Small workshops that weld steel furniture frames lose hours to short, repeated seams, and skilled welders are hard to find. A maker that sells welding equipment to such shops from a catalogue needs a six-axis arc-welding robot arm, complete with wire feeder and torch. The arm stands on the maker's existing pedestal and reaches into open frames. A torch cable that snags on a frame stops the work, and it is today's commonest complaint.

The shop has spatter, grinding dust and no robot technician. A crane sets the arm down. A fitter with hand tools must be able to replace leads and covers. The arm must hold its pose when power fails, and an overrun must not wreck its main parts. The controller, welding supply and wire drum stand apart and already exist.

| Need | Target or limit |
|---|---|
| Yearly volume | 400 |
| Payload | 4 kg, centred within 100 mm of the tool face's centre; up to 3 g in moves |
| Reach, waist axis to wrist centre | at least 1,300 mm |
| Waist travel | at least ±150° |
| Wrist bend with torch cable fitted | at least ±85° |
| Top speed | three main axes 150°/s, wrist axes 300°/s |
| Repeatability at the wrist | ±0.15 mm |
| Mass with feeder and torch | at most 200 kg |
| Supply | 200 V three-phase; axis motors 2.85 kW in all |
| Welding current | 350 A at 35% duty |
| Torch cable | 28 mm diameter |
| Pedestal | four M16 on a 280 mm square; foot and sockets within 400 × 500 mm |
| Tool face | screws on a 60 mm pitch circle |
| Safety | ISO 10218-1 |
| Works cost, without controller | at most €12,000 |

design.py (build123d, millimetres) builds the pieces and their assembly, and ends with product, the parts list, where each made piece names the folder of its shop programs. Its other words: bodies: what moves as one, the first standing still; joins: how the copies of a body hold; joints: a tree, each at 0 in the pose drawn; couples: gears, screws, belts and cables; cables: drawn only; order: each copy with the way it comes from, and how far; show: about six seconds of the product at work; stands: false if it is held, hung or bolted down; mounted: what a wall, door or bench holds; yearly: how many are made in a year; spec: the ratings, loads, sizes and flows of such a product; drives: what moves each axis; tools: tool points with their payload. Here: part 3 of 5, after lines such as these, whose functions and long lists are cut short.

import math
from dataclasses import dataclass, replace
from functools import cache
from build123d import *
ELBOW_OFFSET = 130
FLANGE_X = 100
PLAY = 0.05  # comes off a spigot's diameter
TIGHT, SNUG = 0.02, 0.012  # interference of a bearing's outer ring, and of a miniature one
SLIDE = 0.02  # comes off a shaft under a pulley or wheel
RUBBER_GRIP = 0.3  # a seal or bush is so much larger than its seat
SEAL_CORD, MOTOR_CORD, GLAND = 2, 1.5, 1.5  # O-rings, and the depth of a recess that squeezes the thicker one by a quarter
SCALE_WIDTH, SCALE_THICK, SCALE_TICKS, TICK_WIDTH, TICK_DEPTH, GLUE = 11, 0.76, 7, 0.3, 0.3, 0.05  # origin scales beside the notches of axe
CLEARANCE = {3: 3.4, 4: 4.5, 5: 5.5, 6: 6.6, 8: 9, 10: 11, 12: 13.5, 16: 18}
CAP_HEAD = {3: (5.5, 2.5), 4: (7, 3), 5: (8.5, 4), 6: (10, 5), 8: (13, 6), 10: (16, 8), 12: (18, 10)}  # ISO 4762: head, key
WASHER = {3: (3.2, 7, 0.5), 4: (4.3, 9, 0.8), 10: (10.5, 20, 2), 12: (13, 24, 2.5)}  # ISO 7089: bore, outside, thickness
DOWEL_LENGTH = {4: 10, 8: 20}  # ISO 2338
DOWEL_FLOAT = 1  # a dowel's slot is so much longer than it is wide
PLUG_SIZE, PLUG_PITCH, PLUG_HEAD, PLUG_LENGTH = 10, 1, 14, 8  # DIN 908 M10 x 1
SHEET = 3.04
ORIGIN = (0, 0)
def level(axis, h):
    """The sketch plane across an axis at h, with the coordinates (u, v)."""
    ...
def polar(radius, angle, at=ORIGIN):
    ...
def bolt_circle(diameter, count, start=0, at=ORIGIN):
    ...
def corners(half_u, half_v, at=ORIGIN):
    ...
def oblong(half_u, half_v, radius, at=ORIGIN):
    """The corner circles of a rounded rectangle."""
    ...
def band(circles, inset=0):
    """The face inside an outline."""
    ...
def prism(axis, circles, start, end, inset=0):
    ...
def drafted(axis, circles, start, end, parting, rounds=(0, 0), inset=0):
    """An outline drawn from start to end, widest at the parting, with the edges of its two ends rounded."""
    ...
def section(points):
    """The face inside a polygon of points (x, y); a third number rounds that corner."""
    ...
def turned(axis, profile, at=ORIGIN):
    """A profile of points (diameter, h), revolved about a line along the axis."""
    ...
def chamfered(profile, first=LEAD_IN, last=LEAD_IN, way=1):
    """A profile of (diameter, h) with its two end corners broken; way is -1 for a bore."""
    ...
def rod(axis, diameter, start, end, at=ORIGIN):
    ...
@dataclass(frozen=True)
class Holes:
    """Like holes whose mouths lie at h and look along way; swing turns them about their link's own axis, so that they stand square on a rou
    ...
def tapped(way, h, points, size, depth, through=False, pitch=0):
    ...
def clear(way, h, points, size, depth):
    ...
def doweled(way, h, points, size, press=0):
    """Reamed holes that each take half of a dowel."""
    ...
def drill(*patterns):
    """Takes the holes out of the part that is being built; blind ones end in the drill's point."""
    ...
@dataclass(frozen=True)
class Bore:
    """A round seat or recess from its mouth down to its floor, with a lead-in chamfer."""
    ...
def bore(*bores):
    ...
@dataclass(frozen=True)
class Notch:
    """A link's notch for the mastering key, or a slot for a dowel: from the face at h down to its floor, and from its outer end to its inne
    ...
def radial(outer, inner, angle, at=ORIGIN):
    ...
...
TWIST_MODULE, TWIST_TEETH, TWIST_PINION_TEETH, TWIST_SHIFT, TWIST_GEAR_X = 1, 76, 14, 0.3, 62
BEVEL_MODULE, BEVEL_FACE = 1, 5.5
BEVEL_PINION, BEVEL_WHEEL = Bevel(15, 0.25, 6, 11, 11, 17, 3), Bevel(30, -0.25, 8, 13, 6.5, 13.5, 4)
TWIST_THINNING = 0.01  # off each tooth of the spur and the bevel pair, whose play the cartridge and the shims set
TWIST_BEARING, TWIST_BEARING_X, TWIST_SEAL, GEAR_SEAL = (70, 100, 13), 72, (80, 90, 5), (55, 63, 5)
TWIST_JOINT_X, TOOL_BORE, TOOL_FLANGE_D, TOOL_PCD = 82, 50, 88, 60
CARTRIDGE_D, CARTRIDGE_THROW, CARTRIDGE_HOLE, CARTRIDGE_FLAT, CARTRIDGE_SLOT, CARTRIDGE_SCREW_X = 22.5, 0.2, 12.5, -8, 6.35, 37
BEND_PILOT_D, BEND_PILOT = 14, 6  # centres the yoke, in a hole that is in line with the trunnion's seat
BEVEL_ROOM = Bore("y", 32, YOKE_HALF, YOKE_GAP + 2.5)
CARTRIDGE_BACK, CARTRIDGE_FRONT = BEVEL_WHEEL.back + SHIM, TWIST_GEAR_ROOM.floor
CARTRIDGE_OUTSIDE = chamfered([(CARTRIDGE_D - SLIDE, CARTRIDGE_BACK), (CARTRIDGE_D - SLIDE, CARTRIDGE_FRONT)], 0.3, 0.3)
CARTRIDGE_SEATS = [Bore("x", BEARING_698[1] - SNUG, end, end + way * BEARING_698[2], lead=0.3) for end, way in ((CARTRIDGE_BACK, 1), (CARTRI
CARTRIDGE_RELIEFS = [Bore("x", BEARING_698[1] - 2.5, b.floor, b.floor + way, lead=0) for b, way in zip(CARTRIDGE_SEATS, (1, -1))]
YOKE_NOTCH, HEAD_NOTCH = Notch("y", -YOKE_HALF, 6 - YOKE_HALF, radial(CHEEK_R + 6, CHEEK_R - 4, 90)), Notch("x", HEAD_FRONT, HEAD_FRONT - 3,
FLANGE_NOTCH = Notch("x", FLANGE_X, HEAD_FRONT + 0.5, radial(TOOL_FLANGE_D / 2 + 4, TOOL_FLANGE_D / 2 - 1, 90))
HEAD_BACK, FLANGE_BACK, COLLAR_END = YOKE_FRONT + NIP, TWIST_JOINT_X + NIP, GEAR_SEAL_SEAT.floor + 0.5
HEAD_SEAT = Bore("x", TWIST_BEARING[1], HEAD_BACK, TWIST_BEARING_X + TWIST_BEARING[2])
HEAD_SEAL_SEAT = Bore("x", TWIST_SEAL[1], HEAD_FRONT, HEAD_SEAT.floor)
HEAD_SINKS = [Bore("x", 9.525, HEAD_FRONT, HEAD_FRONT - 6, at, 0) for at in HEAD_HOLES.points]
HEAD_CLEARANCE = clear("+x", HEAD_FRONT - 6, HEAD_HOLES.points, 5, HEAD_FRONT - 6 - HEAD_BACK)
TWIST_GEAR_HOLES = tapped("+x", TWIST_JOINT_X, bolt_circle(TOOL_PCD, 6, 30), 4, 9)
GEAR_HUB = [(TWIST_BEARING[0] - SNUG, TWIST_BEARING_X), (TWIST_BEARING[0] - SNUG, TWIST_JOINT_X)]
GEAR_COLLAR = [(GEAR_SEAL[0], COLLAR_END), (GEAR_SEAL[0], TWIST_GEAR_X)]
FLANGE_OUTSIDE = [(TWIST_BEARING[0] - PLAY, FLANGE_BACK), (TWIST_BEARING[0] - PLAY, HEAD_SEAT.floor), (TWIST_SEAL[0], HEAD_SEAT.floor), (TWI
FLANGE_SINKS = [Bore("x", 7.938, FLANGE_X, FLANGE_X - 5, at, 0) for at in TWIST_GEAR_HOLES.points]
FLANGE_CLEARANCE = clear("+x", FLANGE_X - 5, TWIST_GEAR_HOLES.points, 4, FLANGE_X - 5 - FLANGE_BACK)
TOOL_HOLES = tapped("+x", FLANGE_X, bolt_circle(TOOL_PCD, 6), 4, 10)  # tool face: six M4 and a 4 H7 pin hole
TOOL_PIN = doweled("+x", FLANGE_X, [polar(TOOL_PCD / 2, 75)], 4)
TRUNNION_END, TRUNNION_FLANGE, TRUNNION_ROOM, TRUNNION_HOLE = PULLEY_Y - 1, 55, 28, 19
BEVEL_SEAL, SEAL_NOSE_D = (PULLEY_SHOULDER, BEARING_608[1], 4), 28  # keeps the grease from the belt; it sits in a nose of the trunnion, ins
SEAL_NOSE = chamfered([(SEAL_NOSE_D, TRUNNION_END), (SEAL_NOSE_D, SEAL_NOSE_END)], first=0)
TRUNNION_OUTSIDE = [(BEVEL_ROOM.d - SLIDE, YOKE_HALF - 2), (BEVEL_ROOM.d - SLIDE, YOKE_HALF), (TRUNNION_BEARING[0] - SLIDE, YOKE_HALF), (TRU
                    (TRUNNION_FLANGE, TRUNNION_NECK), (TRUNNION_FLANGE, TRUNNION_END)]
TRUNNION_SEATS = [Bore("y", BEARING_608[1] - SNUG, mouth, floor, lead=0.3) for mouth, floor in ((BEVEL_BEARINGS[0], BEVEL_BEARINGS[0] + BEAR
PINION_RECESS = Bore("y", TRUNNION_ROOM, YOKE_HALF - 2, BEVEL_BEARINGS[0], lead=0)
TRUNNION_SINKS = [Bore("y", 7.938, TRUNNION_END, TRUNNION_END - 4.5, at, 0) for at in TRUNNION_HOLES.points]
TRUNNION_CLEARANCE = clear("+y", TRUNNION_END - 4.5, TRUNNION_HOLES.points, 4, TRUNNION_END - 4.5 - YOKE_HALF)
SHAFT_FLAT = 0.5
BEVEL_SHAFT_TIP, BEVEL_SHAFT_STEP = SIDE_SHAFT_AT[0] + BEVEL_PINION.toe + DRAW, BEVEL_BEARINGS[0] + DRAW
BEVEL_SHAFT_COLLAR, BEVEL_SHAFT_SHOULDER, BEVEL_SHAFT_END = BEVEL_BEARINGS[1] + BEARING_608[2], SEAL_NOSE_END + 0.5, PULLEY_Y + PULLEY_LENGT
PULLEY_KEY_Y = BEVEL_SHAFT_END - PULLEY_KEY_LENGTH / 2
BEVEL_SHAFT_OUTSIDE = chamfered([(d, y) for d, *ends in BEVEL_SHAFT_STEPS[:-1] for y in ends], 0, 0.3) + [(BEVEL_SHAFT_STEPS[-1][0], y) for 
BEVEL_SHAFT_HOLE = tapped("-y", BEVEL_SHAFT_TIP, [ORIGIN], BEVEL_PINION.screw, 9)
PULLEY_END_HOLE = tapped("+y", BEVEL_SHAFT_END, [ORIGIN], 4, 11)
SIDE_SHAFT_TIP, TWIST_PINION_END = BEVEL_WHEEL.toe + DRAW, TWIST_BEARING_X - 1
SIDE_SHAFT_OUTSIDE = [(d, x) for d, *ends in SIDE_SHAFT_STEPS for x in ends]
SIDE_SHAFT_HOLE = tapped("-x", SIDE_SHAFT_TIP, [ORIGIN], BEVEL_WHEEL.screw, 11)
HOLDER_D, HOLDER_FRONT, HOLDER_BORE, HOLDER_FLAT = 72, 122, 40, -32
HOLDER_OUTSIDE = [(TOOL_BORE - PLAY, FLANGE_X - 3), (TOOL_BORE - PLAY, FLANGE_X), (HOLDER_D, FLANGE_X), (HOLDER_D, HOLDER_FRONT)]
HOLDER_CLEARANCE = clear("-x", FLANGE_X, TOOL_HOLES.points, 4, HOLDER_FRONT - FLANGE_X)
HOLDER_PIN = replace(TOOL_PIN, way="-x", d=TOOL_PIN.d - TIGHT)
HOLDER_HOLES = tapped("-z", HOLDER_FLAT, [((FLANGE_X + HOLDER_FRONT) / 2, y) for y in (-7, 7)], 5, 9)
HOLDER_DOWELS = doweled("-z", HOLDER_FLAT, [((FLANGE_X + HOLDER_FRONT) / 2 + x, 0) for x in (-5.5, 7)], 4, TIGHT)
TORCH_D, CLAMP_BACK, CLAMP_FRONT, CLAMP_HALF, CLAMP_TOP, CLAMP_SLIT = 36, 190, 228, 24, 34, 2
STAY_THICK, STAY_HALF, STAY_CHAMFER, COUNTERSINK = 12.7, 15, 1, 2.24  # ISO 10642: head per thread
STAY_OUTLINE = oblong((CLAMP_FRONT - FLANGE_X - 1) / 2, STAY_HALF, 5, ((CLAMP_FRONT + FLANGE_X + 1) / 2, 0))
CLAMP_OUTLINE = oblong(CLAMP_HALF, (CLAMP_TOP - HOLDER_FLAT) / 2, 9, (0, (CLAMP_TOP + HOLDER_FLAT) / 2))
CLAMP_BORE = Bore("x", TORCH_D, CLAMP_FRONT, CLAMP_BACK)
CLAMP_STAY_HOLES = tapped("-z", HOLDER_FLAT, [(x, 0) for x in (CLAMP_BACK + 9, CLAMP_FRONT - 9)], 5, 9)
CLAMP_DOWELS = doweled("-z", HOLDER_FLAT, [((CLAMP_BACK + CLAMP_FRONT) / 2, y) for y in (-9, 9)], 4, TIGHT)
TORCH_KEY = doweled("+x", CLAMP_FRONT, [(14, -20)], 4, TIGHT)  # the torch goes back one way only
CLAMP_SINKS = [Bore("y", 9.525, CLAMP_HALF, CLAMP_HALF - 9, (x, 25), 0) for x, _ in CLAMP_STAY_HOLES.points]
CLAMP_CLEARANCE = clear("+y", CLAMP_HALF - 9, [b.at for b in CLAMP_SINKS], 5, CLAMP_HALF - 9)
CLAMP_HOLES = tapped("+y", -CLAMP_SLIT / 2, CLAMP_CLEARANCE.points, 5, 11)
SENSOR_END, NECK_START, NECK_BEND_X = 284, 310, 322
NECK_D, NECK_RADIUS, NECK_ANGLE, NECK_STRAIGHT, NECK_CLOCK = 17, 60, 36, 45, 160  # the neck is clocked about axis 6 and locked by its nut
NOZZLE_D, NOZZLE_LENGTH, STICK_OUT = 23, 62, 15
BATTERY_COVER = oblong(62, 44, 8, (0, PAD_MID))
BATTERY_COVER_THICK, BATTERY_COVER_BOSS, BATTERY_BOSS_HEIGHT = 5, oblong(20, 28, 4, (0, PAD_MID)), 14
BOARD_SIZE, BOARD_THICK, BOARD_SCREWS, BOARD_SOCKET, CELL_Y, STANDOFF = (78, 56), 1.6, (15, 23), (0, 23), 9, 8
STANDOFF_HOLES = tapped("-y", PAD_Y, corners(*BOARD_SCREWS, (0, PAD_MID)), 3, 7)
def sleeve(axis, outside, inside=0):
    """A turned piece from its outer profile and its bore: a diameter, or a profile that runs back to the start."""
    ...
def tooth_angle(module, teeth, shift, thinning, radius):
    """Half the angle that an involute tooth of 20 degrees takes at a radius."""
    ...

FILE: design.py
def toothed(flank, teeth):
    """A wheel's outline from one flank, given as (radius, half angle) from root to tip; a tooth stands on +x."""
    edges, step = [], 360 / teeth
    for k in range(teeth):
        rise, fall = [[polar(r, k * step + side * math.degrees(a)) for r, a in flank] for side in (-1, 1)]
        after = polar(flank[0][0], (k + 1) * step - math.degrees(flank[0][1]))
        edges += [Edge.make_spline(rise), Edge.make_three_point_arc(rise[-1], polar(flank[-1][0], k * step), fall[-1]),
                  Edge.make_spline(fall[::-1]), Edge.make_three_point_arc(fall[0], polar(flank[0][0], (k + 0.5) * step), after)]
    return Face(Wire(edges))


def tip_diameter(module, teeth, shift=0):
    return module * (teeth + 2 + 2 * shift)


def spur(module, teeth, thinning, shift=0):
    tip = tip_diameter(module, teeth, shift) / 2
    return toothed([(r, tooth_angle(module, teeth, shift, thinning, r)) for r in (tip - 2.25 * module * (1 - k / 5) for k in range(6))], teeth)


def make_cable_tube():
    with BuildPart() as tube:
        add(sleeve("z", chamfered(TUBE_OUTSIDE, last=1), chamfered([(TUBE_BORE, TUBE_TOP), (TUBE_BORE, TUBE_OUTSIDE[0][1])], 1, 1, -1)))
        drill(TUBE_CLEARANCE)
    return tube.part


def make_waist_gear():
    with BuildPart() as gear:
        extrude(spur(WAIST_MODULE, WAIST_TEETH, WAIST_THINNING, -WAIST_SHIFT), amount=WAIST_FACE, dir=(0, 0, 1))
        bore(Bore("z", WAIST_GEAR_DISH, WAIST_FACE, WAIST_GEAR_WEB, lead=0), Bore("z", WAIST_GEAR_BORE, 0, WAIST_GEAR_WEB))
        drill(WAIST_GEAR_HOLES)
    return gear.part


def make_waist_pinion():
    with BuildPart() as pinion:
        extrude(spur(WAIST_MODULE, WAIST_PINION_TEETH, WAIST_THINNING, WAIST_SHIFT), amount=PINION_FACE, dir=(0, 0, 1))
        add(sleeve("z", chamfered([(PINION_HUB_D, PINION_FACE), (PINION_HUB_D, PINION_LENGTH)], first=0)))
        bore(Bore("z", WAIST_MOTOR.shaft, PINION_LENGTH, 0))
        with Locations((WAIST_MOTOR.shaft / 2 + KEYWAY_DEPTH, 0, 0)):  # keyway to DIN 6885
            Box(WAIST_MOTOR.shaft / 2, WAIST_MOTOR.key, PINION_LENGTH, align=(Align.MAX, Align.CENTER, Align.MIN), mode=Mode.SUBTRACT)
        drill(PINION_SCREW_HOLE)
    return pinion.part


def make_chamber_lid():
    with BuildPart() as lid:
        add(sleeve("y", LID_OUTSIDE))
        bore(LID_DISH, *LID_BORES)
        drill(LID_HOLES)
    return lid.part


def key_outline(at, run_out=0):
    """A pulley key's seat along the first axis; it may run out through the shaft's end."""
    half = (PULLEY_KEY_LENGTH - PULLEY_KEY) / 2
    return [(at - half, 0, PULLEY_KEY / 2), (at + half + run_out, 0, PULLEY_KEY / 2)]


ROLL_KEYWAY = key_outline(ROLL_KEY_X), ROLL_BEARING[0] / 2, ROLL_BEARING[0] / 2 - ROLL_KEY_SEAT
WRIST_KEYWAY = key_outline(PULLEY_KEY_Y, PULLEY_KEY), PULLEY_SHAFT / 2, PULLEY_SHAFT / 2 - KEY_SEAT


def make_roll_drive_tube():
    with BuildPart() as tube:
        add(sleeve("x", chamfered(DRIVE_THREAD + DRIVE_TUBE_OUTSIDE, first=1) + chamfered(DRIVE_TUBE_PILOT, first=0), ROLL_REDUCER.hollow))
        add(prism("y", *ROLL_KEYWAY), mode=Mode.SUBTRACT)
        drill(DRIVE_TUBE_HOLES)
    return tube.part


def make_roll_pulley_nut():
    with BuildPart() as nut:
        add(sleeve("x", ROLL_NUT_OUTSIDE, ROLL_BEARING[0]))
        drill(ROLL_NUT_HOLES)
    return nut.part


def make_cable_liner():
    with BuildPart() as liner:
        add(sleeve("x", chamfered(LINER_OUTSIDE, last=0), LINER_INSIDE))
    return liner.part


def make_divider_tube():
    with BuildPart() as tube:
        add(sleeve("x", DIVIDER_OUTSIDE, DIVIDER_INSIDE))
        with Locations((DIVIDER_FLAT_BACK, 0, DIVIDER_FLAT)):  # the leads pass under its head
            Box(DIVIDER_FLAT_FRONT - DIVIDER_FLAT_BACK, LINER_FLANGE, LINER_FLANGE, align=(Align.MIN, Align.CENTER, Align.MAX), mode=Mode.SUBTRACT)
    return tube.part


def make_roll_gland_ring():
    with BuildPart() as ring:
        add(sleeve("x", chamfered([(ROLL_GLAND_D, ROLL_GLAND_BACK), (ROLL_GLAND_D, ROLL_GLAND_FRONT)], last=0), LINER_BORE))
        bore(ROLL_GLAND_SEAT, ROLL_GLAND_RELIEF)
        drill(ROLL_GLAND_CLEARANCE)
    return ring.part


def make_twist_gear():
    with BuildPart() as gear:
        extrude(level("x", TWIST_GEAR_X) * spur(TWIST_MODULE, TWIST_TEETH, TWIST_THINNING, -TWIST_SHIFT), amount=TWIST_BEARING_X - TWIST_GEAR_X, dir=(1, 0, 0))
        add([sleeve("x", chamfered(GEAR_HUB, first=0)), sleeve("x", chamfered(GEAR_COLLAR, last=0))])
        bore(Bore("x", TOOL_BORE, COLLAR_END, TWIST_JOINT_X))
        drill(TWIST_GEAR_HOLES)
    return gear.part


def make_tool_flange():
    with BuildPart() as flange:
        add(sleeve("x", chamfered(FLANGE_OUTSIDE)))
        bore(Bore("x", TOOL_BORE, FLANGE_X, FLANGE_BACK), *FLANGE_SINKS)
        notch(FLANGE_NOTCH)
        drill(FLANGE_CLEARANCE, TOOL_HOLES, TOOL_PIN)
    return flange.part


def flat(axis, diameter, start, end):
    """The flat for a D-bore, on the side of the first cross axis."""
    add(prism(axis, oblong(2, diameter, 0.5, (diameter / 2 - SHAFT_FLAT + 2, 0)), start, end), mode=Mode.SUBTRACT)


def make_side_shaft():
    with BuildPart() as shaft:
        add(sleeve("x", chamfered(SIDE_SHAFT_OUTSIDE, last=0)))
        extrude(level("x", TWIST_GEAR_X) * spur(TWIST_MODULE, TWIST_PINION_TEETH, TWIST_THINNING, TWIST_SHIFT), amount=TWIST_PINION_END - TWIST_GEAR_X, dir=(1, 0, 0))
        flat("x", BEVEL_WHEEL.hole, SIDE_SHAFT_TIP - 1, CARTRIDGE_BACK)
        drill(SIDE_SHAFT_HOLE)
    return shaft.part


def make_side_shaft_cartridge():
    """Its axis is the side shaft's; its outside is eccentric."""
    with BuildPart() as cartridge:
        add(turned("x", [(0, CARTRIDGE_BACK), *CARTRIDGE_OUTSIDE, (0, CARTRIDGE_FRONT)], (0, -CARTRIDGE_THROW)))
        bore(Bore("x", CARTRIDGE_HOLE, CARTRIDGE_BACK, CARTRIDGE_FRONT, lead=0), *CARTRIDGE_SEATS, *CARTRIDGE_RELIEFS)
        with Locations((CARTRIDGE_SCREW_X, 0, CARTRIDGE_FLAT)):  # the set screws stand in this slot, and so also hold it along its axis
            Box(CARTRIDGE_SLOT, CARTRIDGE_D, CARTRIDGE_D, align=(Align.CENTER, Align.CENTER, Align.MAX), mode=Mode.SUBTRACT)
    return cartridge.part


def make_bevel_shaft():
    with BuildPart() as shaft:
        add(sleeve("y", chamfered(BEVEL_SHAFT_OUTSIDE, first=0.3)))
        flat("y", BEVEL_PINION.hole, BEVEL_SHAFT_TIP - 1, BEVEL_SHAFT_STEP)
        add(prism("x", *WRIST_KEYWAY), mode=Mode.SUBTRACT)
        drill(BEVEL_SHAFT_HOLE, PULLEY_END_HOLE)
    return shaft.part


def make_trunnion():
    with BuildPart() as trunnion:
        add(sleeve("y", chamfered(TRUNNION_OUTSIDE) + SEAL_NOSE, TRUNNION_HOLE))
        bore(PINION_RECESS, *TRUNNION_SEATS, *TRUNNION_SINKS)
        drill(TRUNNION_CLEARANCE)
    return trunnion.part


def make_torch_hub():
    with BuildPart() as hub:
        add(sleeve("x", chamfered(HOLDER_OUTSIDE, last=1), HOLDER_BORE))
        split(bisect_by=level("z", HOLDER_FLAT))
        drill(HOLDER_CLEARANCE, HOLDER_PIN, HOLDER_HOLES, HOLDER_DOWELS)
    return hub.part


# ---------------------------------------------------------------- milled pieces
def make_wrist_head():
    with BuildPart() as head:
        add(prism("x", HEAD_OUTLINE, HEAD_BACK, HEAD_FRONT))
        chamfer(head.faces().sort_by(Axis.X)[-1].edges(), HEAD_CHAMFER)
        bore(HEAD_SEAT, HEAD_SEAL_SEAT, *HEAD_SINKS)
        notch(HEAD_NOTCH)
        drill(HEAD_CLEARANCE)
    return head.part


STAY_HOLES = clear("-z", HOLDER_FLAT - STAY_THICK, HOLDER_HOLES.points + CLAMP_STAY_HOLES.points, 5, STAY_THICK)
STAY_SINKS = [Bore("z", STAY_HOLES.d, STAY_HOLES.h, HOLDER_FLAT, at, (5 * COUNTERSINK - STAY_HOLES.d) / 2) for at in STAY_HOLES.points]
# Of each pair of dowels, one stands in a hole of the stay and the other in a slot that points at it
STAY_DOWELS = doweled("+z", HOLDER_FLAT, [pair.points[0] for pair in (HOLDER_DOWELS, CLAMP_DOWELS)], 4)
STAY_SLOTS = [Notch("z", HOLDER_FLAT, HOLDER_FLAT - pair.depth, radial(DOWEL_FLOAT / 2, -DOWEL_FLOAT / 2, angle, pair.points[1]), STAY_DOWELS.d + SLIDE) for pair, angle in ((HOLDER_DOWELS, 0), (CLAMP_DOWELS, 90))]


def make_torch_stay():
    with BuildPart() as stay:
        add(prism("z", STAY_OUTLINE, HOLDER_FLAT - STAY_THICK, HOLDER_FLAT))
        chamfer(stay.faces().sort_by(Axis.Z)[0].edges(), STAY_CHAMFER)
        bore(*STAY_SINKS)
        notch(*STAY_SLOTS)
        drill(STAY_DOWELS)
    return stay.part


def make_torch_clamp():
    with BuildPart() as clamp:
        add(prism("x", CLAMP_OUTLINE, CLAMP_BACK, CLAMP_FRONT))
        bore(CLAMP_BORE, *CLAMP_SINKS)
        with Locations((CLAMP_BACK, 0, 0)):  # the slit that the two screws draw shut
            Box(CLAMP_FRONT - CLAMP_BACK, CLAMP_SLIT, CLAMP_TOP, align=(Align.MIN, Align.CENTER, Align.MIN), mode=Mode.SUBTRACT)
        drill(CLAMP_STAY_HOLES, CLAMP_DOWELS, TORCH_KEY, CLAMP_CLEARANCE, CLAMP_HOLES)
    return clamp.part


BATTERY_COVER_CLEARANCE = clear("+y", PAD_Y + BATTERY_COVER_THICK, BATTERY_COVER_HOLES.points, 8, BATTERY_COVER_THICK)


def make_battery_cover():
    with BuildPart() as cover:
        add(prism("y", BATTERY_COVER, PAD_Y, PAD_Y + BATTERY_COVER_THICK))
        add(prism("y", BATTERY_COVER_BOSS, PAD_Y, PAD_Y + BATTERY_BOSS_HEIGHT))
        drill(BATTERY_COVER_CLEARANCE, STANDOFF_HOLES)
    return cover.part


# ---------------------------------------------------------------- sheet pieces: outline, and holes as (u, v, diameter)
def cut_holes(points, diameter):
    return [(*p, diameter) for p in points]


SOCKET_PLATE = BOX_FACE, cut_holes(SOCKET_PLATE_HOLES.points, CLEARANCE[5]) + [(*at, d + 0.5) for at, d in zip([*BASE_SOCKETS, BASE_STUD, BASE_GAS], (BASE_SOCKET_D, SOCKET_D, FITTING_D, FITTING_D))]
HATCH = oblong(*HATCH_HALF, 8, (HATCH_X, 0)), cut_holes(HATCH_HOLES.points, CLEARANCE[4])
CASE_COVER = [(u, v, r + 1) for u, v, r in CASE_OUTLINE], cut_holes(CASE_HOLES.points, CLEARANCE[4]) + cut_holes([ROLL_AXIS], LINER_D + 0.8)  # guides the liner's end clear of the drive tube
CASE_COVER_HOLES = replace(ROLL_GLAND_HOLES, way="-z", h=0)
ROLL_GLAND_PLATE = [(*ORIGIN, ROLL_GLAND_D / 2)], cut_holes(ROLL_GLAND_CLEARANCE.points, CLEARANCE[3]) + cut_holes([ORIGIN], LINER_BORE)
PORT_GLAND_PLATE = oblong(23, 21, 6, OUTLET_AT), cut_holes(PORT_PLATE_HOLES.points, CLEARANCE[4]) + cut_holes([OUTLET_AT], PORT_D)
STOP_FINGER = FINGER_OUTLINE, cut_holes(FINGER_HOLES.points, CLEARANCE[12])
MOTOR_PLATE = oblong(*MOTOR_PLATE_HALF, 7), cut_holes(WRIST_MOTOR.points(), CLEARANCE[4]) + cut_holes([ORIGIN], WRIST_MOTOR.spigot + 0.3)
MOTOR_PLATE_SLOTS = [[(u - BELT_TAKE_UP, v, CLEARANCE[4] / 2), (u + BELT_TAKE_UP, v, CLEARANCE[4] / 2)] for u, v in corners(*MOTOR_PLATE_SCREWS)]
FEEDER_PAD = oblong(39, 37, 6, FEEDER_FOOT), cut_holes(SHELF_HOLES, CLEARANCE[6])
HOLDER_PEGS = [(23.24 * way, y - 6 * way) for y in (-CELL_Y, CELL_Y) for way in (-1, 1)]  # AA cell holders
BOARD = oblong(BOARD_SIZE[0] / 2, BOARD_SIZE[1] / 2, 6), cut_holes(corners(*BOARD_SCREWS), 3.2) + cut_holes(HOLDER_PEGS, 2.64)


def blank(outline, holes, thickness=SHEET, slots=()):
    with BuildPart() as plate:
        with BuildSketch():
            add(band(outline)) if len(outline) > 1 else Circle(outline[0][2])
            for u, v, diameter in holes:
                with Locations((u, v)):
                    Circle(diameter / 2, mode=Mode.SUBTRACT)
            for slot in slots:
                add(band(slot), mode=Mode.SUBTRACT)
        extrude(amount=thickness)
    return plate.part


def make_socket_plate():
    return blank(*SOCKET_PLATE)


def hub_cover(rim):
    """Half the cover of a hub's opening; the two halves meet in the harness hole, so that they come off with the harness in place."""
    with BuildPart() as cover:
        add(blank(rim, cut_holes(rim_screws(rim), CLEARANCE[4]) + cut_holes([rim[0][:2]], HARNESS_HOLE)))
        split(bisect_by=level("x", COVER_SEAM / 2))
    return cover.part


def make_shoulder_cover():
    return hub_cover(SHOULDER_RIM)


def make_elbow_cover():
    return hub_cover(ELBOW_RIM)


def make_motor_hatch():
    return blank(*HATCH)


def make_gear_case_cover():
    with BuildPart() as cover:
        add(blank(*CASE_COVER))
        drill(CASE_COVER_HOLES)
    return cover.part


def make_roll_gland_plate():
    return blank(*ROLL_GLAND_PLATE)


def make_port_gland_plate():
    return blank(*PORT_GLAND_PLATE)


def make_stop_finger():
    return blank(*STOP_FINGER, FINGER_THICK)


def scale_ticks(step):
    """The angle and the length of each tick; every fifth is longer."""
    return [(k * step, 4 if k % 5 else 7) for k in range(-SCALE_TICKS, SCALE_TICKS + 1)]


def origin_scale(radius, length, step):
    """A rolled strip about z, with its middle on +x and its ticks along the lower edge."""
    inside = radius + GLUE
    span = math.degrees(length / inside)
    with BuildPart() as strip:
        with BuildSketch(Plane.XZ.rotated((0, 0, -span / 2))):
            with Locations((inside, 0)):
                Rectangle(SCALE_THICK, SCALE_WIDTH, align=(Align.MIN, Align.CENTER))
        revolve(axis=Axis.Z, revolution_arc=span)
        for angle, tick in scale_ticks(step):
            with Locations(Rot(0, 0, angle) * Pos(inside + SCALE_THICK, 0, -SCALE_WIDTH / 2)):
                Box(2 * TICK_DEPTH, TICK_WIDTH, 2 * tick, mode=Mode.SUBTRACT)
    return strip.part


WAIST_SCALE, ROLL_SCALE = (WAIST_SCALE_R, WAIST_SCALE_LENGTH, WAIST_SCALE_STEP), (BARREL_D / 2, ROLL_SCALE_LENGTH, ROLL_SCALE_STEP)


def make_waist_scale():
    return origin_scale(*WAIST_SCALE)


def make_roll_scale():
    return origin_scale(*ROLL_SCALE)


def make_motor_plate():
    return blank(*MOTOR_PLATE, slots=MOTOR_PLATE_SLOTS)

def make_feeder_insulator():
    return blank(*FEEDER_PAD, INSULATOR)


def make_battery_board():
    return blank(*BOARD, BOARD_THICK)


def make_feeder_bracket():
    outer, under = BRACKET_X - SHELF, SHELF_TOP - SHELF
    with BuildPart() as bracket:
        angle = section([(BRACKET_X, SHELF_LOW), (BRACKET_X, SHELF_TOP, SHELF_BEND + SHELF), (SHELF_BACK, SHELF_TOP), (SHELF_BACK, under), (outer, under, SHELF_BEND), (outer, SHELF_LOW)])
        extrude(level("y", SHELF_Y[0]) * angle, amount=SHELF_Y[1] - SHELF_Y[0], dir=(0, 1, 0))
        ends = [e for e in bracket.edges().filter_by(GeomType.LINE) if abs(e.length - SHELF) < 0.01]
        fillet(ends, SHELF_CORNER)
        drill(clear("-x", outer, BRACKET_HOLES.points, 6, SHELF), clear("+z", SHELF_TOP, SHELF_HOLES, 8, SHELF))
    return bracket.part


# ---------------------------------------------------------------- bought: servo motors
MOTOR_PILOT, MOTOR_SEAM = 6, 1
PLUG_NOSE, PLUG_REACH, PLUG_LEAD_Z = (4, 3), 9, 9  # the wrist motors' angled plugs
SMALL_MOTOR_HOLES = tapped("-z", 0, WRIST_MOTOR.points(), WRIST_MOTOR.screw, 6)


def groove(diameter, cord, z):
    """An O-ring's groove in a spigot."""
    add(sleeve("z", [(diameter + 1, z - 0.7 * cord), (diameter + 1, z + 0.7 * cord)], diameter - 1.55 * cord), mode=Mode.SUBTRACT)


def motor_plugs(m):
    """Where the power and the encoder lead leave a motor, toward -x: reach, height and the plug's diameter."""
    return ((m.flange / 2 + 14, m.back - 18, 24), (0.32 * m.flange + 16, m.length - 12, 17)) if m.key else ((m.flange / 2, m.back + 5, 7), (m.flange / 2, m.length - 5, 6))


def make_motor_case(m):
    half = m.flange / 2
    with BuildPart() as case:
        with BuildSketch():
            RectangleRounded(m.flange, m.flange, 5)
            Circle(m.pcd / 2 + 1.2 * m.screw, mode=Mode.INTERSECT)
        extrude(amount=m.back)
        if m.key:  # hollow corners for the screws, and ribs along the sides
            with BuildSketch(level("z", m.thick)):
                with PolarLocations(m.pcd / 2 + 2, 4, 45):
                    RectangleRounded(3 * m.screw, 0.34 * m.flange, m.screw)
                with PolarLocations(half, 4):
                    with GridLocations(0, 0.2 * m.flange, 1, 3):
                        Rectangle(5, 3)
            extrude(amount=m.back, mode=Mode.SUBTRACT)
            with BuildSketch(level("z", m.thick + 4), level("z", m.back - 5)):  # seams of the two end shields
                Rectangle(m.flange + 2, m.flange + 2)
                Rectangle(m.flange - 2 * MOTOR_SEAM, m.flange - 2 * MOTOR_SEAM, mode=Mode.SUBTRACT)
            extrude(amount=MOTOR_SEAM, mode=Mode.SUBTRACT)
            reach, z, d = motor_plugs(m)[0]
            add(rod("x", d, 4 - half, -reach, (0, z)))
        pilot = MOTOR_PILOT if m.key else 2.5
        add(sleeve("z", chamfered([(m.spigot - PLAY, -pilot), (m.spigot - PLAY, 0)], last=0)))
        add([rod("z", 0.78 * m.flange, m.thick + 4, m.back - 3), rod("z", m.shaft + 4.5, -pilot, m.back)], mode=Mode.SUBTRACT)
        if m.key:
            groove(m.spigot, MOTOR_CORD, -pilot / 2)
        drill(clear("+z", m.thick, m.points(), m.screw, m.thick) if m.key else SMALL_MOTOR_HOLES)
    return case.part


def make_motor_stator(m):
    start, end, back = m.thick + 6, 0.68 * m.back, 0.78 * m.flange
    with BuildPart() as stator:
        add(sleeve("z", [(0.88 * back, start), (0.88 * back, start + 7), (back, start + 7), (back, end - 7), (0.88 * back, end - 7), (0.88 * back, end)], 0.45 * m.flange))
    return stator.part


def make_motor_rotor(m):
    shoulder, drum, shaft = m.shaft + 4, 0.45 * m.flange - 1, m.shaft - SLIDE
    with BuildPart() as rotor:
        add(sleeve("z", chamfered([(shaft, -m.shaft_length), (shaft, -8 if m.key else -3), (shoulder, -8 if m.key else -3), (shoulder, m.thick + 12), (drum, m.thick + 12), (drum, 0.68 * m.back - 6), (shoulder, 0.68 * m.back - 6), (shoulder, m.back + 4)])))
        if m.key:
            add(prism("x", [(0, 3 + m.key / 2 - m.shaft_length, m.key / 2 - 0.01), (0, -10 - m.key / 2, m.key / 2 - 0.01)], 0, m.shaft / 2 + 2))
        else:
            flat("z", m.shaft, -m.shaft_length, -MOTOR_FLAT_END)
    return rotor.part


def make_motor_brake(m):
    with BuildPart() as brake:
        add(sleeve("z", [(0.55 * m.flange, 0.72 * m.back), (0.55 * m.flange, 0.78 * m.back), (0.72 * m.flange, 0.78 * m.back), (0.72 * m.flange, m.back - 3)], m.shaft + 5))
    return brake.part


def make_motor_encoder(m):
    step, (reach, z, d) = m.back + 0.42 * (m.length - m.back), motor_plugs(m)[1]
    with BuildPart() as cap:
        if m.key:
            add(turned("z", [(0, m.back), (0.84 * m.flange, m.back), (0.82 * m.flange, step, 3), (0, step)]))
            add(drafted("z", [(0, 0, 0.32 * m.flange), (-0.32 * m.flange, 0, 12)], step - 1, m.length, step, (0, 4)))
            add(rod("x", d, 0, -reach, (0, z)))
            with BuildSketch(level("z", step + 0.5)):  # fine ribs round the cap
                with PolarLocations(0.32 * m.flange, 25, -100, 200, endpoint=True):
                    Rectangle(2.4, 2.4)
            extrude(amount=m.length - step, mode=Mode.SUBTRACT)
            for at in bolt_circle(0.76 * m.flange, 4, 45):  # its four screws
                add(rod("z", 10, step - 8, step, at), mode=Mode.SUBTRACT)
                add(turned("z", [(0, step - 8), (7, step - 8), (7, step - 4, 0.5), (3, step - 4), (3, step - 6), (0, step - 6)], at))
        else:
            add(drafted("z", oblong(m.flange / 2 - 3, m.flange / 2 - 3, 5), m.back, m.length, m.back, (0, 1)))
            add([rod("x", d, 0, -reach, (0, z)) for reach, z, d in motor_plugs(m)])
        if m is WRIST_MOTOR:
            add([rod("x", PLUG_NOSE[0], -reach, PLUG_NOSE[1] + 0.5 - reach, (0, z)) for reach, z, _ in motor_plugs(m)], mode=Mode.SUBTRACT)
        add(rod("z", 0.45 * m.flange, m.back, m.back + 6), mode=Mode.SUBTRACT)
    return cap.part


def make_motor_plug():
    """It stands on its socket at z = 0, and its lead leaves toward +x."""
    with BuildPart() as plug:
        add(prism("z", oblong(PLUG_REACH - 2.5, 3.2, 1, (2.5, 0)), 0, PLUG_LEAD_Z + 3.5))
        add(sleeve("z", chamfered([(PLUG_NOSE[0] + SNUG, -PLUG_NOSE[1]), (PLUG_NOSE[0] + SNUG, 0)], 0.3, 0)))
    return plug.part


# ---------------------------------------------------------------- bought: reducers; their teeth, bearings and output seals are left out
INPUT_GEAR_D, HOLLOW_INPUT_D, BEND_INPUT_D, ROLL_SINK = 38, 72, PULLEY_SHOULDER, 5.5
WAIST_INPUT_Z = TURRET_UNDER - WAIST_GEAR_Z
WAIST_INPUT_HOLES = tapped("-z", WAIST_INPUT_Z, bolt_circle(WAIST_GEAR_PCD, 6), 5, 7.5, True)
ROLL_INPUT_HOLES = tapped("-z", ROLL_INPUT_X - NOSE_X, DRIVE_TUBE_HOLES.points, 3, 6)
CRANK_BORES = Holes("+z", WAIST_REDUCER.output_z, bolt_circle(92, 3, 30), 12, WAIST_REDUCER.output_z + WAIST_REDUCER.spigot_length, through=True)  # the grease passes through the cranks' bearings


def input_diameter(unit):
    return HOLLOW_INPUT_D if unit.hollow else BEND_INPUT_D if unit is BEND_REDUCER else INPUT_GEAR_D


def make_reducer_case(unit):
    spigot, back, front = unit.spigot - PLAY, -unit.spigot_length, unit.output_z - unit.proud
    with BuildPart() as case:
        add(sleeve("z", chamfered([(spigot, back), (spigot, 0), (unit.flange, 0), (unit.flange, unit.thick), (min(spigot, unit.output + 14), unit.thick), (min(spigot, unit.output + 14), front)]),
                   [(unit.output + 1, front), (unit.output + 1, back + 3), (input_diameter(unit) + 1, back + 3), (input_diameter(unit) + 1, back)]))
        if unit.ratio != 50:
            groove(unit.spigot, SEAL_CORD, -8)
        if unit is ROLL_REDUCER:
            bore(*[Bore("z", 9.5, unit.thick, unit.thick - ROLL_SINK, at, 0) for at in unit.points()])
        drill(clear("+z", unit.thick, unit.points(), unit.screw, unit.thick))
    return case.part


def make_reducer_output(unit):
    back, room = 3.5 - unit.spigot_length, input_diameter(unit) + 1
    step = unit.output_z - 2 * unit.output_screw - 5
    through = unit.hollow or (0 if unit is BEND_REDUCER else 8)
    with BuildPart() as output:
        add(sleeve("z", chamfered([(unit.output - PLAY, back), (unit.output - PLAY, unit.output_z)]), [(through, unit.output_z), (through, step), (room, step), (room, back)]))
        if unit is BEND_REDUCER:
            add(sleeve("z", chamfered([(BEND_PILOT_D - SNUG, unit.output_z), (BEND_PILOT_D - SNUG, unit.output_z + BEND_PILOT)], first=0)))
        if unit is WAIST_REDUCER:
            drill(CRANK_BORES)
        drill(unit.output_holes, unit.output_pin)
    return output.part


SHOULDER_MOTOR_Z, ELBOW_MOTOR_Z = SHOULDER_SEAT_Y - SHOULDER_MOTOR_Y, ELBOW_SEAT_Y - ELBOW_MOTOR_Y  # in their reducers' frames


def gear_thread(motor_z):
    """The set screw's thread over an input gear's key."""
    return tapped("+x", INPUT_GEAR_D / 2, [(0, motor_z + 19)], 5, 6, True)


def make_input_gear(unit, motor, motor_z):
    """The input gear of a cycloidal reducer, bored and keyed for its motor, whose flange lies at motor_z."""
    tip = motor_z + motor.shaft_length + 2
    with BuildPart() as gear:
        add(sleeve("z", chamfered([(INPUT_GEAR_D, motor_z + 10), (INPUT_GEAR_D, tip + 4), (20, tip + 4), (20, unit.output_z - 2 * unit.output_screw - 6)])))
        bore(Bore("z", motor.shaft, motor_z + 10, tip))
        add(prism("z", oblong(3, motor.key / 2, 0.1, (motor.shaft / 2 + KEYWAY_DEPTH - 3, 0)), motor_z, tip), mode=Mode.SUBTRACT)
        drill(gear_thread(motor_z))
    return gear.part


def make_waist_input():
    top, back = WAIST_INPUT_Z, WAIST_INPUT_Z + WAIST_INPUT_HOLES.depth
    with BuildPart() as gear:
        add(sleeve("z", chamfered([(WAIST_GEAR_BORE - PLAY, top - 5), (WAIST_GEAR_BORE - PLAY, top), (94, top), (94, back), (HOLLOW_INPUT_D, back), (HOLLOW_INPUT_D, 18)]), WAIST_REDUCER.hollow))
        drill(WAIST_INPUT_HOLES)
    return gear.part


def make_roll_input():
    end = ROLL_INPUT_HOLES.h
    with BuildPart() as shaft:
        add(sleeve("z", chamfered([(ROLL_INPUT_D, end), (ROLL_INPUT_D, end + 5.5), (HOLLOW_INPUT_D, end + 5.5), (HOLLOW_INPUT_D, 0)]), ROLL_REDUCER.hollow))
        bore(Bore("z", ROLL_PILOT_D, end, end + ROLL_PILOT + 0.5))
        drill(replace(ROLL_INPUT_HOLES, depth=5.5, through=True))
    return shaft.part


def make_bend_input():
    """Its y points outward from the middle of the fork, and its end is like the bevel shaft's."""
    with BuildPart() as shaft:
        add(sleeve("y", chamfered([(BEND_INPUT_D, BEAM_PAD + BEND_REDUCER.thick - 2), (BEND_INPUT_D, PULLEY_Y), (PULLEY_SHAFT - SLIDE, PULLEY_Y), (PULLEY_SHAFT - SLIDE, BEVEL_SHAFT_END)])))
        add(prism("x", *WRIST_KEYWAY), mode=Mode.SUBTRACT)
        drill(PULLEY_END_HOLE)
    return shaft.part


# ---------------------------------------------------------------- bought: belts, pulleys, bevel gears
def belt_point(belt, s, h):
    """The point that lies s along the pitch line from the far side of the driven pulley, and h outside it."""
    (big, small), centres, half = belt.radii, belt.centres, belt.teeth * BELT_PITCH / 2
    s = (s + half) % (2 * half) - half
    side, s = math.copysign(1, s), abs(s)
    lean = math.asin((big - small) / centres)
    wrap, run = big * (math.pi / 2 + lean), centres * math.cos(lean)
    if s < wrap:
        return -(big + h) * math.cos(s / big), side * (big + h) * math.sin(s / big)
    if s < wrap + run:
        return (big + h) * math.sin(lean) + (s - wrap) * math.cos(lean), side * ((big + h) * math.cos(lean) - (s - wrap) * math.sin(lean))
    return centres + (small + h) * math.cos((half - s) / small), side * (small + h) * math.sin((half - s) / small)


def make_belt(belt):
    tooth = [(-0.85, 0), (-0.45, BELT_TOOTH), (0.45, BELT_TOOTH), (0.85, 0)]
    inside = [(*belt_point(belt, k * BELT_PITCH + s, -BELT_LAND - h), -BELT_WIDTH / 2) for k in range(belt.teeth) for s, h in tooth]
    back = level("z", -BELT_WIDTH / 2) * band([(0, 0, belt.radii[0]), (belt.centres, 0, belt.radii[1])], -BELT_BACK)
    with BuildPart() as loop:
        extrude(Face(back.outer_wire(), [Wire.make_polygon(inside)]), amount=BELT_WIDTH, dir=(0, 0, 1))
    return loop.part


def pulley_rim(teeth, first_groove, flanges):
    """Adds a pulley's teeth and flanges; the belt runs at z = 0, and +z is the open side."""
    radius = teeth * BELT_PITCH / (2 * math.pi) - BELT_LAND
    with BuildSketch(level("z", -PULLEY_MID)) as rim:
        Circle(radius)
        with PolarLocations(radius, teeth, first_groove):
            Ellipse(BELT_TOOTH + 0.2, 1, mode=Mode.SUBTRACT)
    extrude(rim.sketch, amount=2 * PULLEY_MID)
    add([rod("z", 2 * (radius + PULLEY_RIM), side * PULLEY_FACE / 2, side * PULLEY_MID) for side in flanges])


def keyed_bore(shaft, key_floor, start, end):
    bore(Bore("z", shaft, start, end, lead=0.3))
    with Locations((0, 0, start)):
        Box(key_floor + PULLEY_KEY + KEY_PLAY, PULLEY_KEY + SLIDE, end - start, align=(Align.MIN, Align.CENTER, Align.MIN), mode=Mode.SUBTRACT)


def make_motor_pulley(belt):
    back, (screw_at,) = -PULLEY_MID - CLAMP_HUB, CLAMP_HUB_HOLE.points
    with BuildPart() as pulley:
        pulley_rim(belt.motor_teeth, belt.teeth % 2 * 180 / belt.motor_teeth, (-1, 1))
        add(rod("z", CLAMP_HUB_D, back, -PULLEY_MID))
        with BuildSketch(level("z", back)):
            Circle(WRIST_MOTOR.shaft / 2)
            split(bisect_by=level("x", WRIST_MOTOR.shaft / 2 - SHAFT_FLAT + SLIDE / 2), keep=Keep.BOTTOM)
        extrude(amount=PULLEY_MID - back, mode=Mode.SUBTRACT)
        with Locations((0, 0, -PULLEY_MID)):  # one slit parts the jaws, and one frees them from the flange
            for width, height in ((HUB_SLIT, CLAMP_HUB), (CLAMP_HUB_D + 2, HUB_SLIT)):
                Box(CLAMP_HUB_D, width, height, align=(Align.MAX, Align.CENTER, Align.MAX), mode=Mode.SUBTRACT)
        bore(Bore("y", CAP_HEAD[3][0] + 0.5, CLAMP_HUB_D / 2, CLAMP_HUB_HOLE.h + HUB_JAW, screw_at, 0))
        drill(clear("+y", CLAMP_HUB_HOLE.h + HUB_JAW, [screw_at], 3, HUB_JAW), CLAMP_HUB_HOLE)
    return pulley.part


def make_roll_pulley():
    back, nose = ROLL_BELT_X - CASE_FLOOR, ROLL_BEARING[0] + 6
    with BuildPart() as pulley:
        pulley_rim(ROLL_BELT.driven_teeth, 180, (-1,))
        add(sleeve("z", [(nose, back), (nose, back + 1), (ROLL_HUB_D, back + 4), (ROLL_HUB_D, -PULLEY_MID)]))
        keyed_bore(ROLL_BEARING[0], ROLL_KEYWAY[2], back, PULLEY_MID)
    return pulley.part


def make_wrist_pulley(belt, recess=0):
    with BuildPart() as pulley:
        pulley_rim(belt.driven_teeth, 180, (-1,))
        add(rod("z", PULLEY_HUB_D, PULLEY_MID, PULLEY_LENGTH - PULLEY_MID))
        if recess:
            bore(Bore("z", SEAL_NOSE_D + 2, -PULLEY_MID, recess - PULLEY_MID))
        keyed_bore(PULLEY_SHAFT, WRIST_KEYWAY[2], recess - PULLEY_MID, PULLEY_LENGTH - PULLEY_MID)
    return pulley.part


def make_pulley_key():
    with BuildPart() as key:
        with BuildSketch():
            SlotOverall(PULLEY_KEY_LENGTH, PULLEY_KEY)
        extrude(amount=PULLEY_KEY)
        chamfer(key.edges().filter_by(Plane.XY), 0.2)
    return key.part


def make_end_washer():
    hole, outside, thick = END_WASHER
    with BuildPart() as washer:
        add(sleeve("z", chamfered([(outside, -thick), (outside, 0)], first=0)))
        bore(Bore("z", hole, 0, -thick, lead=(COUNTERSINK * PULLEY_END_HOLE.d - hole) / 2))
    return washer.part


def make_bevel_gear(gear, mate, phase=0):
    """The apex of its pitch cone lies at the origin and its flat on +x; the first tooth stands at phase."""
    cone, reach = math.atan2(gear.teeth, mate.teeth), BEVEL_MODULE * math.hypot(gear.teeth, mate.teeth) / 2
    virtual, toe = gear.teeth / math.cos(cone), 1 - BEVEL_FACE / reach
    heights = [BEVEL_MODULE * (gear.shift - 1.25 + 0.43 * k) for k in range(6)]
    slopes = [(math.tan(cone + math.atan(h / reach)), tooth_angle(BEVEL_MODULE, virtual, gear.shift, TWIST_THINNING, BEVEL_MODULE * virtual / 2 + h) / math.cos(cone)) for h in heights]
    tip, root = [(2 * (reach * math.sin(cone) + h * math.cos(cone)), reach * math.cos(cone) - h * math.sin(cone)) for h in (heights[-1] + 0.2, heights[0] - 0.6)]
    with BuildPart() as wheel:
        loft([level("z", z) * Rot(0, 0, phase) * toothed([(z * slope, angle) for slope, angle in slopes], gear.teeth) for z in (toe * tip[1] - 0.5, root[1] + 0.5)], ruled=True)
        add(turned("z", [(0, toe * root[1]), (toe * root[0], toe * root[1]), (toe * tip[0], toe * tip[1]), tip, root, (0, root[1])]), mode=Mode.INTERSECT)
        add(rod("z", gear.hub, root[1] - 0.1, gear.back))
        add(rod("z", WASHER[gear.screw][1] + 0.5, 0, gear.toe), mode=Mode.SUBTRACT)
        with BuildSketch():
            Circle(gear.hole / 2)
            split(bisect_by=level("x", gear.hole / 2 - SHAFT_FLAT + SLIDE / 2), keep=Keep.BOTTOM)
        extrude(amount=gear.back, mode=Mode.SUBTRACT)
    return wheel.part


# ---------------------------------------------------------------- bought: wire feeder, in the elbow housing's frame
FEEDER_PLATE_Y, FEEDER_RIM_Y, FEEDER_CAP_Y = (9, 21), 66, 92
OUTLET_BACK, OUTLET_FRONT = -52, 24
CABLE_LUG = Pos(-22, -22, ELBOW_OFFSET) * Rot(0, 40, 0)  # the welding lead leaves along its z
CABLE_LUG_LENGTH = 34
VALVE_AT, VALVE_Y = (-6, 116), (30, 70)


def make_feeder_motor():
    x, z = FEEDER_AT
    with BuildPart() as motor:
        add(turned("y", [(0, FEEDER_PLATE_Y[0]), (FEEDER_D + 8, FEEDER_PLATE_Y[0], 3), (FEEDER_D + 8, FEEDER_PLATE_Y[1], 2), (FEEDER_D - 4, FEEDER_PLATE_Y[1]), (FEEDER_D - 2, FEEDER_RIM_Y), (FEEDER_D + 8, FEEDER_RIM_Y, 2),
                         (FEEDER_D + 8, FEEDER_RIM_Y + 9, 2), (FEEDER_D - 8, FEEDER_RIM_Y + 9), (FEEDER_D - 10, FEEDER_CAP_Y, 6), (84, FEEDER_CAP_Y), (76, FEEDER_CAP_Y + 10, 3), (0, FEEDER_CAP_Y + 10)], FEEDER_AT))
        for angle in (30, 120, 210):  # tie bolts
            add(rod("y", 13, FEEDER_PLATE_Y[1], FEEDER_RIM_Y + 12, polar(FEEDER_D / 2 + 1, angle, FEEDER_AT)))
        for angle in (20, 140, 260):  # brush holders
            add(drafted("y", [(*polar(26, angle, FEEDER_AT), 9), (*polar(50, angle, FEEDER_AT), 9)], FEEDER_CAP_Y - 1, FEEDER_CAP_Y + 20, FEEDER_CAP_Y, (0, 3)))
        add(prism("z", oblong(37, 35, 6, FEEDER_FOOT), FEEDER_FOOT_Z, FEEDER_FOOT_Z + 18))
        add(prism("y", oblong(24, 24, 8, (x + FEEDER_D / 2, ELBOW_OFFSET + 6)), FEEDER_PLATE_Y[0] + 4, FEEDER_PLATE_Y[1]))
        add(prism("y", [(x + FEEDER_D / 2, VALVE_AT[1], 12), (*VALVE_AT, 12)], FEEDER_PLATE_Y[1] - 1, VALVE_Y[0]))
        drill(FEEDER_HOLES)
    return motor.part


def make_feeder_rolls():
    with BuildPart() as rolls:
        add(prism("y", oblong(46, 40, 10, (FEEDER_AT[0], ELBOW_OFFSET + 6)), FEEDER_PLATE_Y[0] - 3, FEEDER_PLATE_Y[0]))
        for at in corners(20, 15.2, (FEEDER_AT[0], ELBOW_OFFSET)):
            add(turned("y", [(0, -12), (16, -12), (16, -6), (30, -6), (30, -0.7), (28.6, 0), (30, 0.7), (30, FEEDER_PLATE_Y[0] - 3), (0, FEEDER_PLATE_Y[0] - 3)], at))
        add(prism("y", [(FEEDER_AT[0] - 32, ELBOW_OFFSET + 42, 6), (FEEDER_AT[0] + 56, ELBOW_OFFSET + 42, 7)], -12, FEEDER_PLATE_Y[0] - 3))  # pressure arm
        add(turned("z", [(0, ELBOW_OFFSET + 40), (9, ELBOW_OFFSET + 40), (9, ELBOW_OFFSET + 52), (22, ELBOW_OFFSET + 52, 2), (22, ELBOW_OFFSET + 84, 4), (0, ELBOW_OFFSET + 84)], (FEEDER_AT[0] + 56, -5)))
        add(rod("x", 14, FEEDER_AT[0] - 84, FEEDER_AT[0] - 38, ROLL_AXIS))  # wire inlet
    return rolls.part


def make_feeder_outlet():
    with BuildPart() as outlet:
        add(prism("x", oblong(13, 16, 4, ROLL_AXIS), OUTLET_BACK + 18, -10))
        add(turned("x", [(0, OUTLET_BACK - 20), (8, OUTLET_BACK - 20), (12, OUTLET_BACK), (12, -10), (24, -10), (24, -4), (32, -4, 2), (32, OUTLET_FRONT, 2), (0, OUTLET_FRONT)], ROLL_AXIS))
        add(rod("y", 16, -33, 0, (-22, ELBOW_OFFSET)))  # stud and lug of the welding lead
        add(CABLE_LUG * rod("z", 14, 0, CABLE_LUG_LENGTH))
    return outlet.part


def make_feeder_bush():
    with BuildPart() as bush:
        add(sleeve("z", [(BUSH_D, 0.3 - SHELF), (BUSH_D, 0), (16, 0), (16, BUSH_COLLAR)], 6.2))
    return bush.part


def make_gas_valve():
    with BuildPart() as valve:
        add(prism("y", oblong(13, 13, 3, VALVE_AT), *VALVE_Y))
        add(turned("z", [(0, VALVE_AT[1]), (32, VALVE_AT[1]), (32, VALVE_AT[1] + 34, 4), (0, VALVE_AT[1] + 34)], (VALVE_AT[0], sum(VALVE_Y) / 2)))
        add(rod("y", 15, VALVE_Y[1], VALVE_Y[1] + 22, VALVE_AT))
    return valve.part


# ---------------------------------------------------------------- bought: torch, in the tool flange's frame
TORCH_BACK, SLEEVE_END, GAS_WAY, TORCH_CORE, CREEPAGE = FLANGE_X - 8, 158, 4, 26, 10  # the insulating barrel stands so far out of the earthed clamp at each end
BARREL_END = CLAMP_FRONT + CREEPAGE
STRAP_X, STRAP_POST, STRAP_D, STRAP_TOP = (CLAMP_BACK - 20, SENSOR_END + 12), 16.5, 11, 57  # copper braid of 8 in a silicone and glass sleeve
NECK_END = NECK_BEND_X + NECK_RADIUS * math.sin(math.radians(NECK_ANGLE)), -NECK_RADIUS * (1 - math.cos(math.radians(NECK_ANGLE)))
NOZZLE_PLACE = Rot(NECK_CLOCK, 0, 0) * Pos(*NECK_END) * Rot(0, 0, -NECK_ANGLE) * Pos(NECK_STRAIGHT, 0, 0)


def strap_post(x):
    """The socket of the current strap, and the head of the screw that clamps it."""
    add([rod("z", 12, 6, STRAP_POST, (x, 0)), rod("y", 13, 6, STRAP_POST, (x, 0))])


def make_torch_cable_end():
    with BuildPart() as end:
        add(sleeve("x", chamfered([(30, TORCH_BACK), (30, HOLDER_FRONT), (34, HOLDER_FRONT + 4), (34, SLEEVE_END)], last=2), GAS_WAY))
    return end.part


def make_torch_body():
    with BuildPart() as body:
        add(sleeve("x", [(TORCH_CORE, SLEEVE_END), (TORCH_CORE, BARREL_END)], GAS_WAY))
        strap_post(STRAP_X[0])
    return body.part


def make_torch_barrel():
    """The insulating barrel, by which the torch is clamped; the key pin ends in a blind hole of its flange."""
    with BuildPart() as barrel:
        add(sleeve("x", chamfered([(TORCH_D - PLAY, CLAMP_BACK - CREEPAGE), (TORCH_D - PLAY, CLAMP_FRONT), (42, CLAMP_FRONT), (42, BARREL_END)], 1, 0), TORCH_CORE))
        key, = TORCH_KEY.points
        add(prism("x", [(key[0] * 0.8, key[1] * 0.8, 6), (*key, 5.5)], CLAMP_FRONT, BARREL_END))
        drill(Holes("-x", CLAMP_FRONT, [key], TOOL_PIN.d + TIGHT, DOWEL_LENGTH[4] / 2 + 0.5))
    return barrel.part


def make_shock_sensor():
    with BuildPart() as sensor:
        add(sleeve("x", [(42, BARREL_END), (42, SENSOR_END - 18), (38, SENSOR_END - 16), (38, SENSOR_END - 12), (42, SENSOR_END - 10), (42, SENSOR_END - 5), (30, SENSOR_END)], GAS_WAY))
    return sensor.part


def make_torch_neck():
    with BuildPart() as neck:
        with BuildLine() as path:
            Line((NECK_START, 0), (NECK_BEND_X, 0))
            bend = JernArc((NECK_BEND_X, 0), (1, 0), NECK_RADIUS, -NECK_ANGLE)
            PolarLine(bend @ 1, NECK_STRAIGHT, -NECK_ANGLE)
        with BuildSketch(level("x", NECK_START)):
            Circle(NECK_D / 2)
            Circle(GAS_WAY / 2, mode=Mode.SUBTRACT)
        add(sweep(path=path.wire(), mode=Mode.PRIVATE).rotate(Axis.X, NECK_CLOCK))
        add(sleeve("x", chamfered([(27, SENSOR_END), (27, NECK_START)], 0, 2), GAS_WAY))
        strap_post(STRAP_X[1])
    return neck.part


def make_gas_nozzle():
    with BuildPart() as nozzle:
        add(turned("x", [(0, 0), (NOZZLE_D, 0), (NOZZLE_D, NOZZLE_LENGTH - 20), (NOZZLE_D - 5, NOZZLE_LENGTH), (NOZZLE_D - 8, NOZZLE_LENGTH), (NOZZLE_D - 4, 20), (8, 20), (7, NOZZLE_LENGTH - 2),
                         (1.2, NOZZLE_LENGTH - 2), (1.2, NOZZLE_LENGTH + STICK_OUT), (0, NOZZLE_LENGTH + STICK_OUT)]))
        add([rod("x", GAS_WAY, 0, 28), rod("y", 3, -5, 5, (24, 0))], mode=Mode.SUBTRACT)  # diffuser
    return nozzle.part


# ---------------------------------------------------------------- bought: standard parts
def hexagon(across, z, amount, mode=Mode.ADD):
    extrude(level("z", z) * Face(Wire.make_polygon(bolt_circle(across / math.cos(math.pi / 6), 6))), amount=amount, dir=(0, 0, 1), mode=mode)


@cache
def make_screw(standard, size, length):
    head, key = CAP_HEAD[size]
    with BuildPart() as screw:
        add(sleeve("z", chamfered([(size, -length), (size, 0)], 0.12 * size, 0)))
        if standard == "ISO4762":
            add(sleeve("z", chamfered([(head, 0), (head, size)], 0, 0.1 * size)))
            hexagon(key, 0.45 * size, size, Mode.SUBTRACT)
        elif standard == "ISO7380":
            add(turned("z", [(0, 0), (1.9 * size, 0), (1.9 * size, 0.1 * size), (1.45 * size, 0.42 * size, 0.6 * size), (0.8 * size, 0.55 * size), (0, 0.55 * size)]))
            hexagon(0.62 * size, 0.2 * size, size, Mode.SUBTRACT)
        elif standard == "ISO10642":
            add(turned("z", [(0, 0), (COUNTERSINK * size, 0), (0, -COUNTERSINK * size / 2)]))
            hexagon(0.6 * size, -0.4 * size, size, Mode.SUBTRACT)
        elif standard == "ISO4017":
            hexagon(head, 0, 0.66 * size)
        else:
            hexagon(size / 2, -0.4 * length, length, Mode.SUBTRACT)
    return screw.part


def make_bearing_ring(size, outer):
    hole, outside, width = size
    parting = hole + (0.32 if hole < 20 else 0.45) * (outside - hole)
    with BuildPart() as ring:
        add(sleeve("z", chamfered([(outside, 0), (outside, width)], 0.3, 0.3), parting + 0.5) if outer else sleeve("z", [(parting, 0), (parting, width)], hole))
    return ring.part


def make_shaft_seal(size):
    shaft, outside, width = size
    with BuildPart() as seal:
        add(turned("z", [(shaft + 1.5, 0), (outside + RUBBER_GRIP, 0), (outside + RUBBER_GRIP, width), (outside - 2.5, width), (outside - 2.5, 1.4), (shaft + 3.5, 1.4), (shaft + 3.5, width - 1), (shaft + 1, width - 1), (shaft - 0.3, width - 2)]))
    return seal.part


def make_o_ring(hole, cord):
    with BuildPart() as ring:
        Torus((hole + cord) / 2, cord / 2)
    return ring.part


def make_end_cap():
    with BuildPart() as cap:
        add(turned("z", [(0, 0), (BEVEL_ROOM.d + 2 * RUBBER_GRIP, 0), (BEVEL_ROOM.d + 2 * RUBBER_GRIP, 3.5), (BEVEL_ROOM.d - 3, 3.5), (BEVEL_ROOM.d - 3, 1.2), (0, 1.2)]))
    return cap.part


def make_stop():
    with BuildPart() as stop:
        add(turned("z", [(0, -STOP_STUD_LENGTH), (STOP_STUD - 2, -STOP_STUD_LENGTH), (STOP_STUD, 1 - STOP_STUD_LENGTH), (STOP_STUD, 0), (STOP_D + 2, 0), (STOP_D + 2, 2.5), (STOP_D, 2.5), (STOP_D, STOP_LENGTH, 2), (0, STOP_LENGTH)]))
        hexagon(10, STOP_LENGTH - 7, 7, Mode.SUBTRACT)
    return stop.part


def make_buffer():
    with BuildPart() as buffer:
        add(turned("z", [(0, -BUFFER_STUD_LENGTH), (BUFFER_STUD, -BUFFER_STUD_LENGTH), (BUFFER_STUD, 0), (BUFFER_D, 0), (BUFFER_D, BUFFER_HEIGHT, 2), (0, BUFFER_HEIGHT)]))
    return buffer.part


def make_ring(hole, outside, width):
    """A washer, shim or spacer."""
    with BuildPart() as ring:
        add(sleeve("z", [(outside, 0), (outside, width)], hole))
    return ring.part


def make_grease_plug():
    with BuildPart() as plug:
        add(sleeve("z", chamfered([(PLUG_SIZE, -PLUG_LENGTH), (PLUG_SIZE, 0), (PLUG_HEAD, 0), (PLUG_HEAD, 3)])))
        hexagon(5, -2, 5, Mode.SUBTRACT)
    return plug.part


def make_eye_bolt():
    with BuildPart() as eye:
        add(turned("z", [(0, -13), (8, -13), (8, 0), (20, 0), (20, 2), (14, 7), (0, 7)]))
        with Locations(Pos(0, 0, 18) * Rot(0, 90, 0)):
            Torus(14, 4)
    return eye.part


FITTING_STEM, BACKSHELL, BACKSHELL_Z, NIPPLE_LENGTH, NIPPLE_BARB = 14, 22, 14, 58, 46
TERMINAL_THICK, TERMINAL_REACH, TERMINAL_BARREL_Z = 1, 16, 2.5
WIRE_COUPLING_D = 20


def make_panel_fitting(thread, outside, length, angled=False, passage=0):
    """A socket or union that stands on a panel at z = 0; its thread points to -z."""
    with BuildPart() as fitting:
        add(sleeve("z", chamfered([(thread, -FITTING_STEM), (thread, 0), (thread + 8, 0), (thread + 8, 3), (outside, 3), (outside, length)])))
        add(sleeve("z", [(outside + 4, 5), (outside + 4, 7 if angled else length - 6)]))  # coupling ring
        if angled:
            add(rod("x", min(outside - 2, 13), -BACKSHELL, 0, (0, BACKSHELL_Z)))
        if passage:
            add(rod("z", passage, -FITTING_STEM, BACKSHELL_Z + 3 if angled else length), mode=Mode.SUBTRACT)
        if passage and angled:
            add(rod("x", passage - 1, -BACKSHELL, 0, (0, BACKSHELL_Z)), mode=Mode.SUBTRACT)
    return fitting.part


def make_panel_nut(thread):
    with BuildPart() as nut:
        hexagon(thread + 5, 0, 4)
        Hole(thread / 2, 4)
    return nut.part


def make_hose_nipple():
    with BuildPart() as nipple:
        barb = [(5, -NIPPLE_BARB), (6.5, 5 - NIPPLE_BARB), (5.5, 5 - NIPPLE_BARB), (5.5, -GAS_HOLE.depth), (8, -GAS_HOLE.depth), (8, -PLUG_LENGTH)]
        add(sleeve("z", barb + chamfered([(PLUG_SIZE, -PLUG_LENGTH), (PLUG_SIZE, 0), (11, 0), (11, NIPPLE_LENGTH)]), 4))
        for across, z in ((14, 0), (13, 32), (14, 45)):
            hexagon(across, z, 9)
        Hole(2, NIPPLE_LENGTH)
    return nipple.part
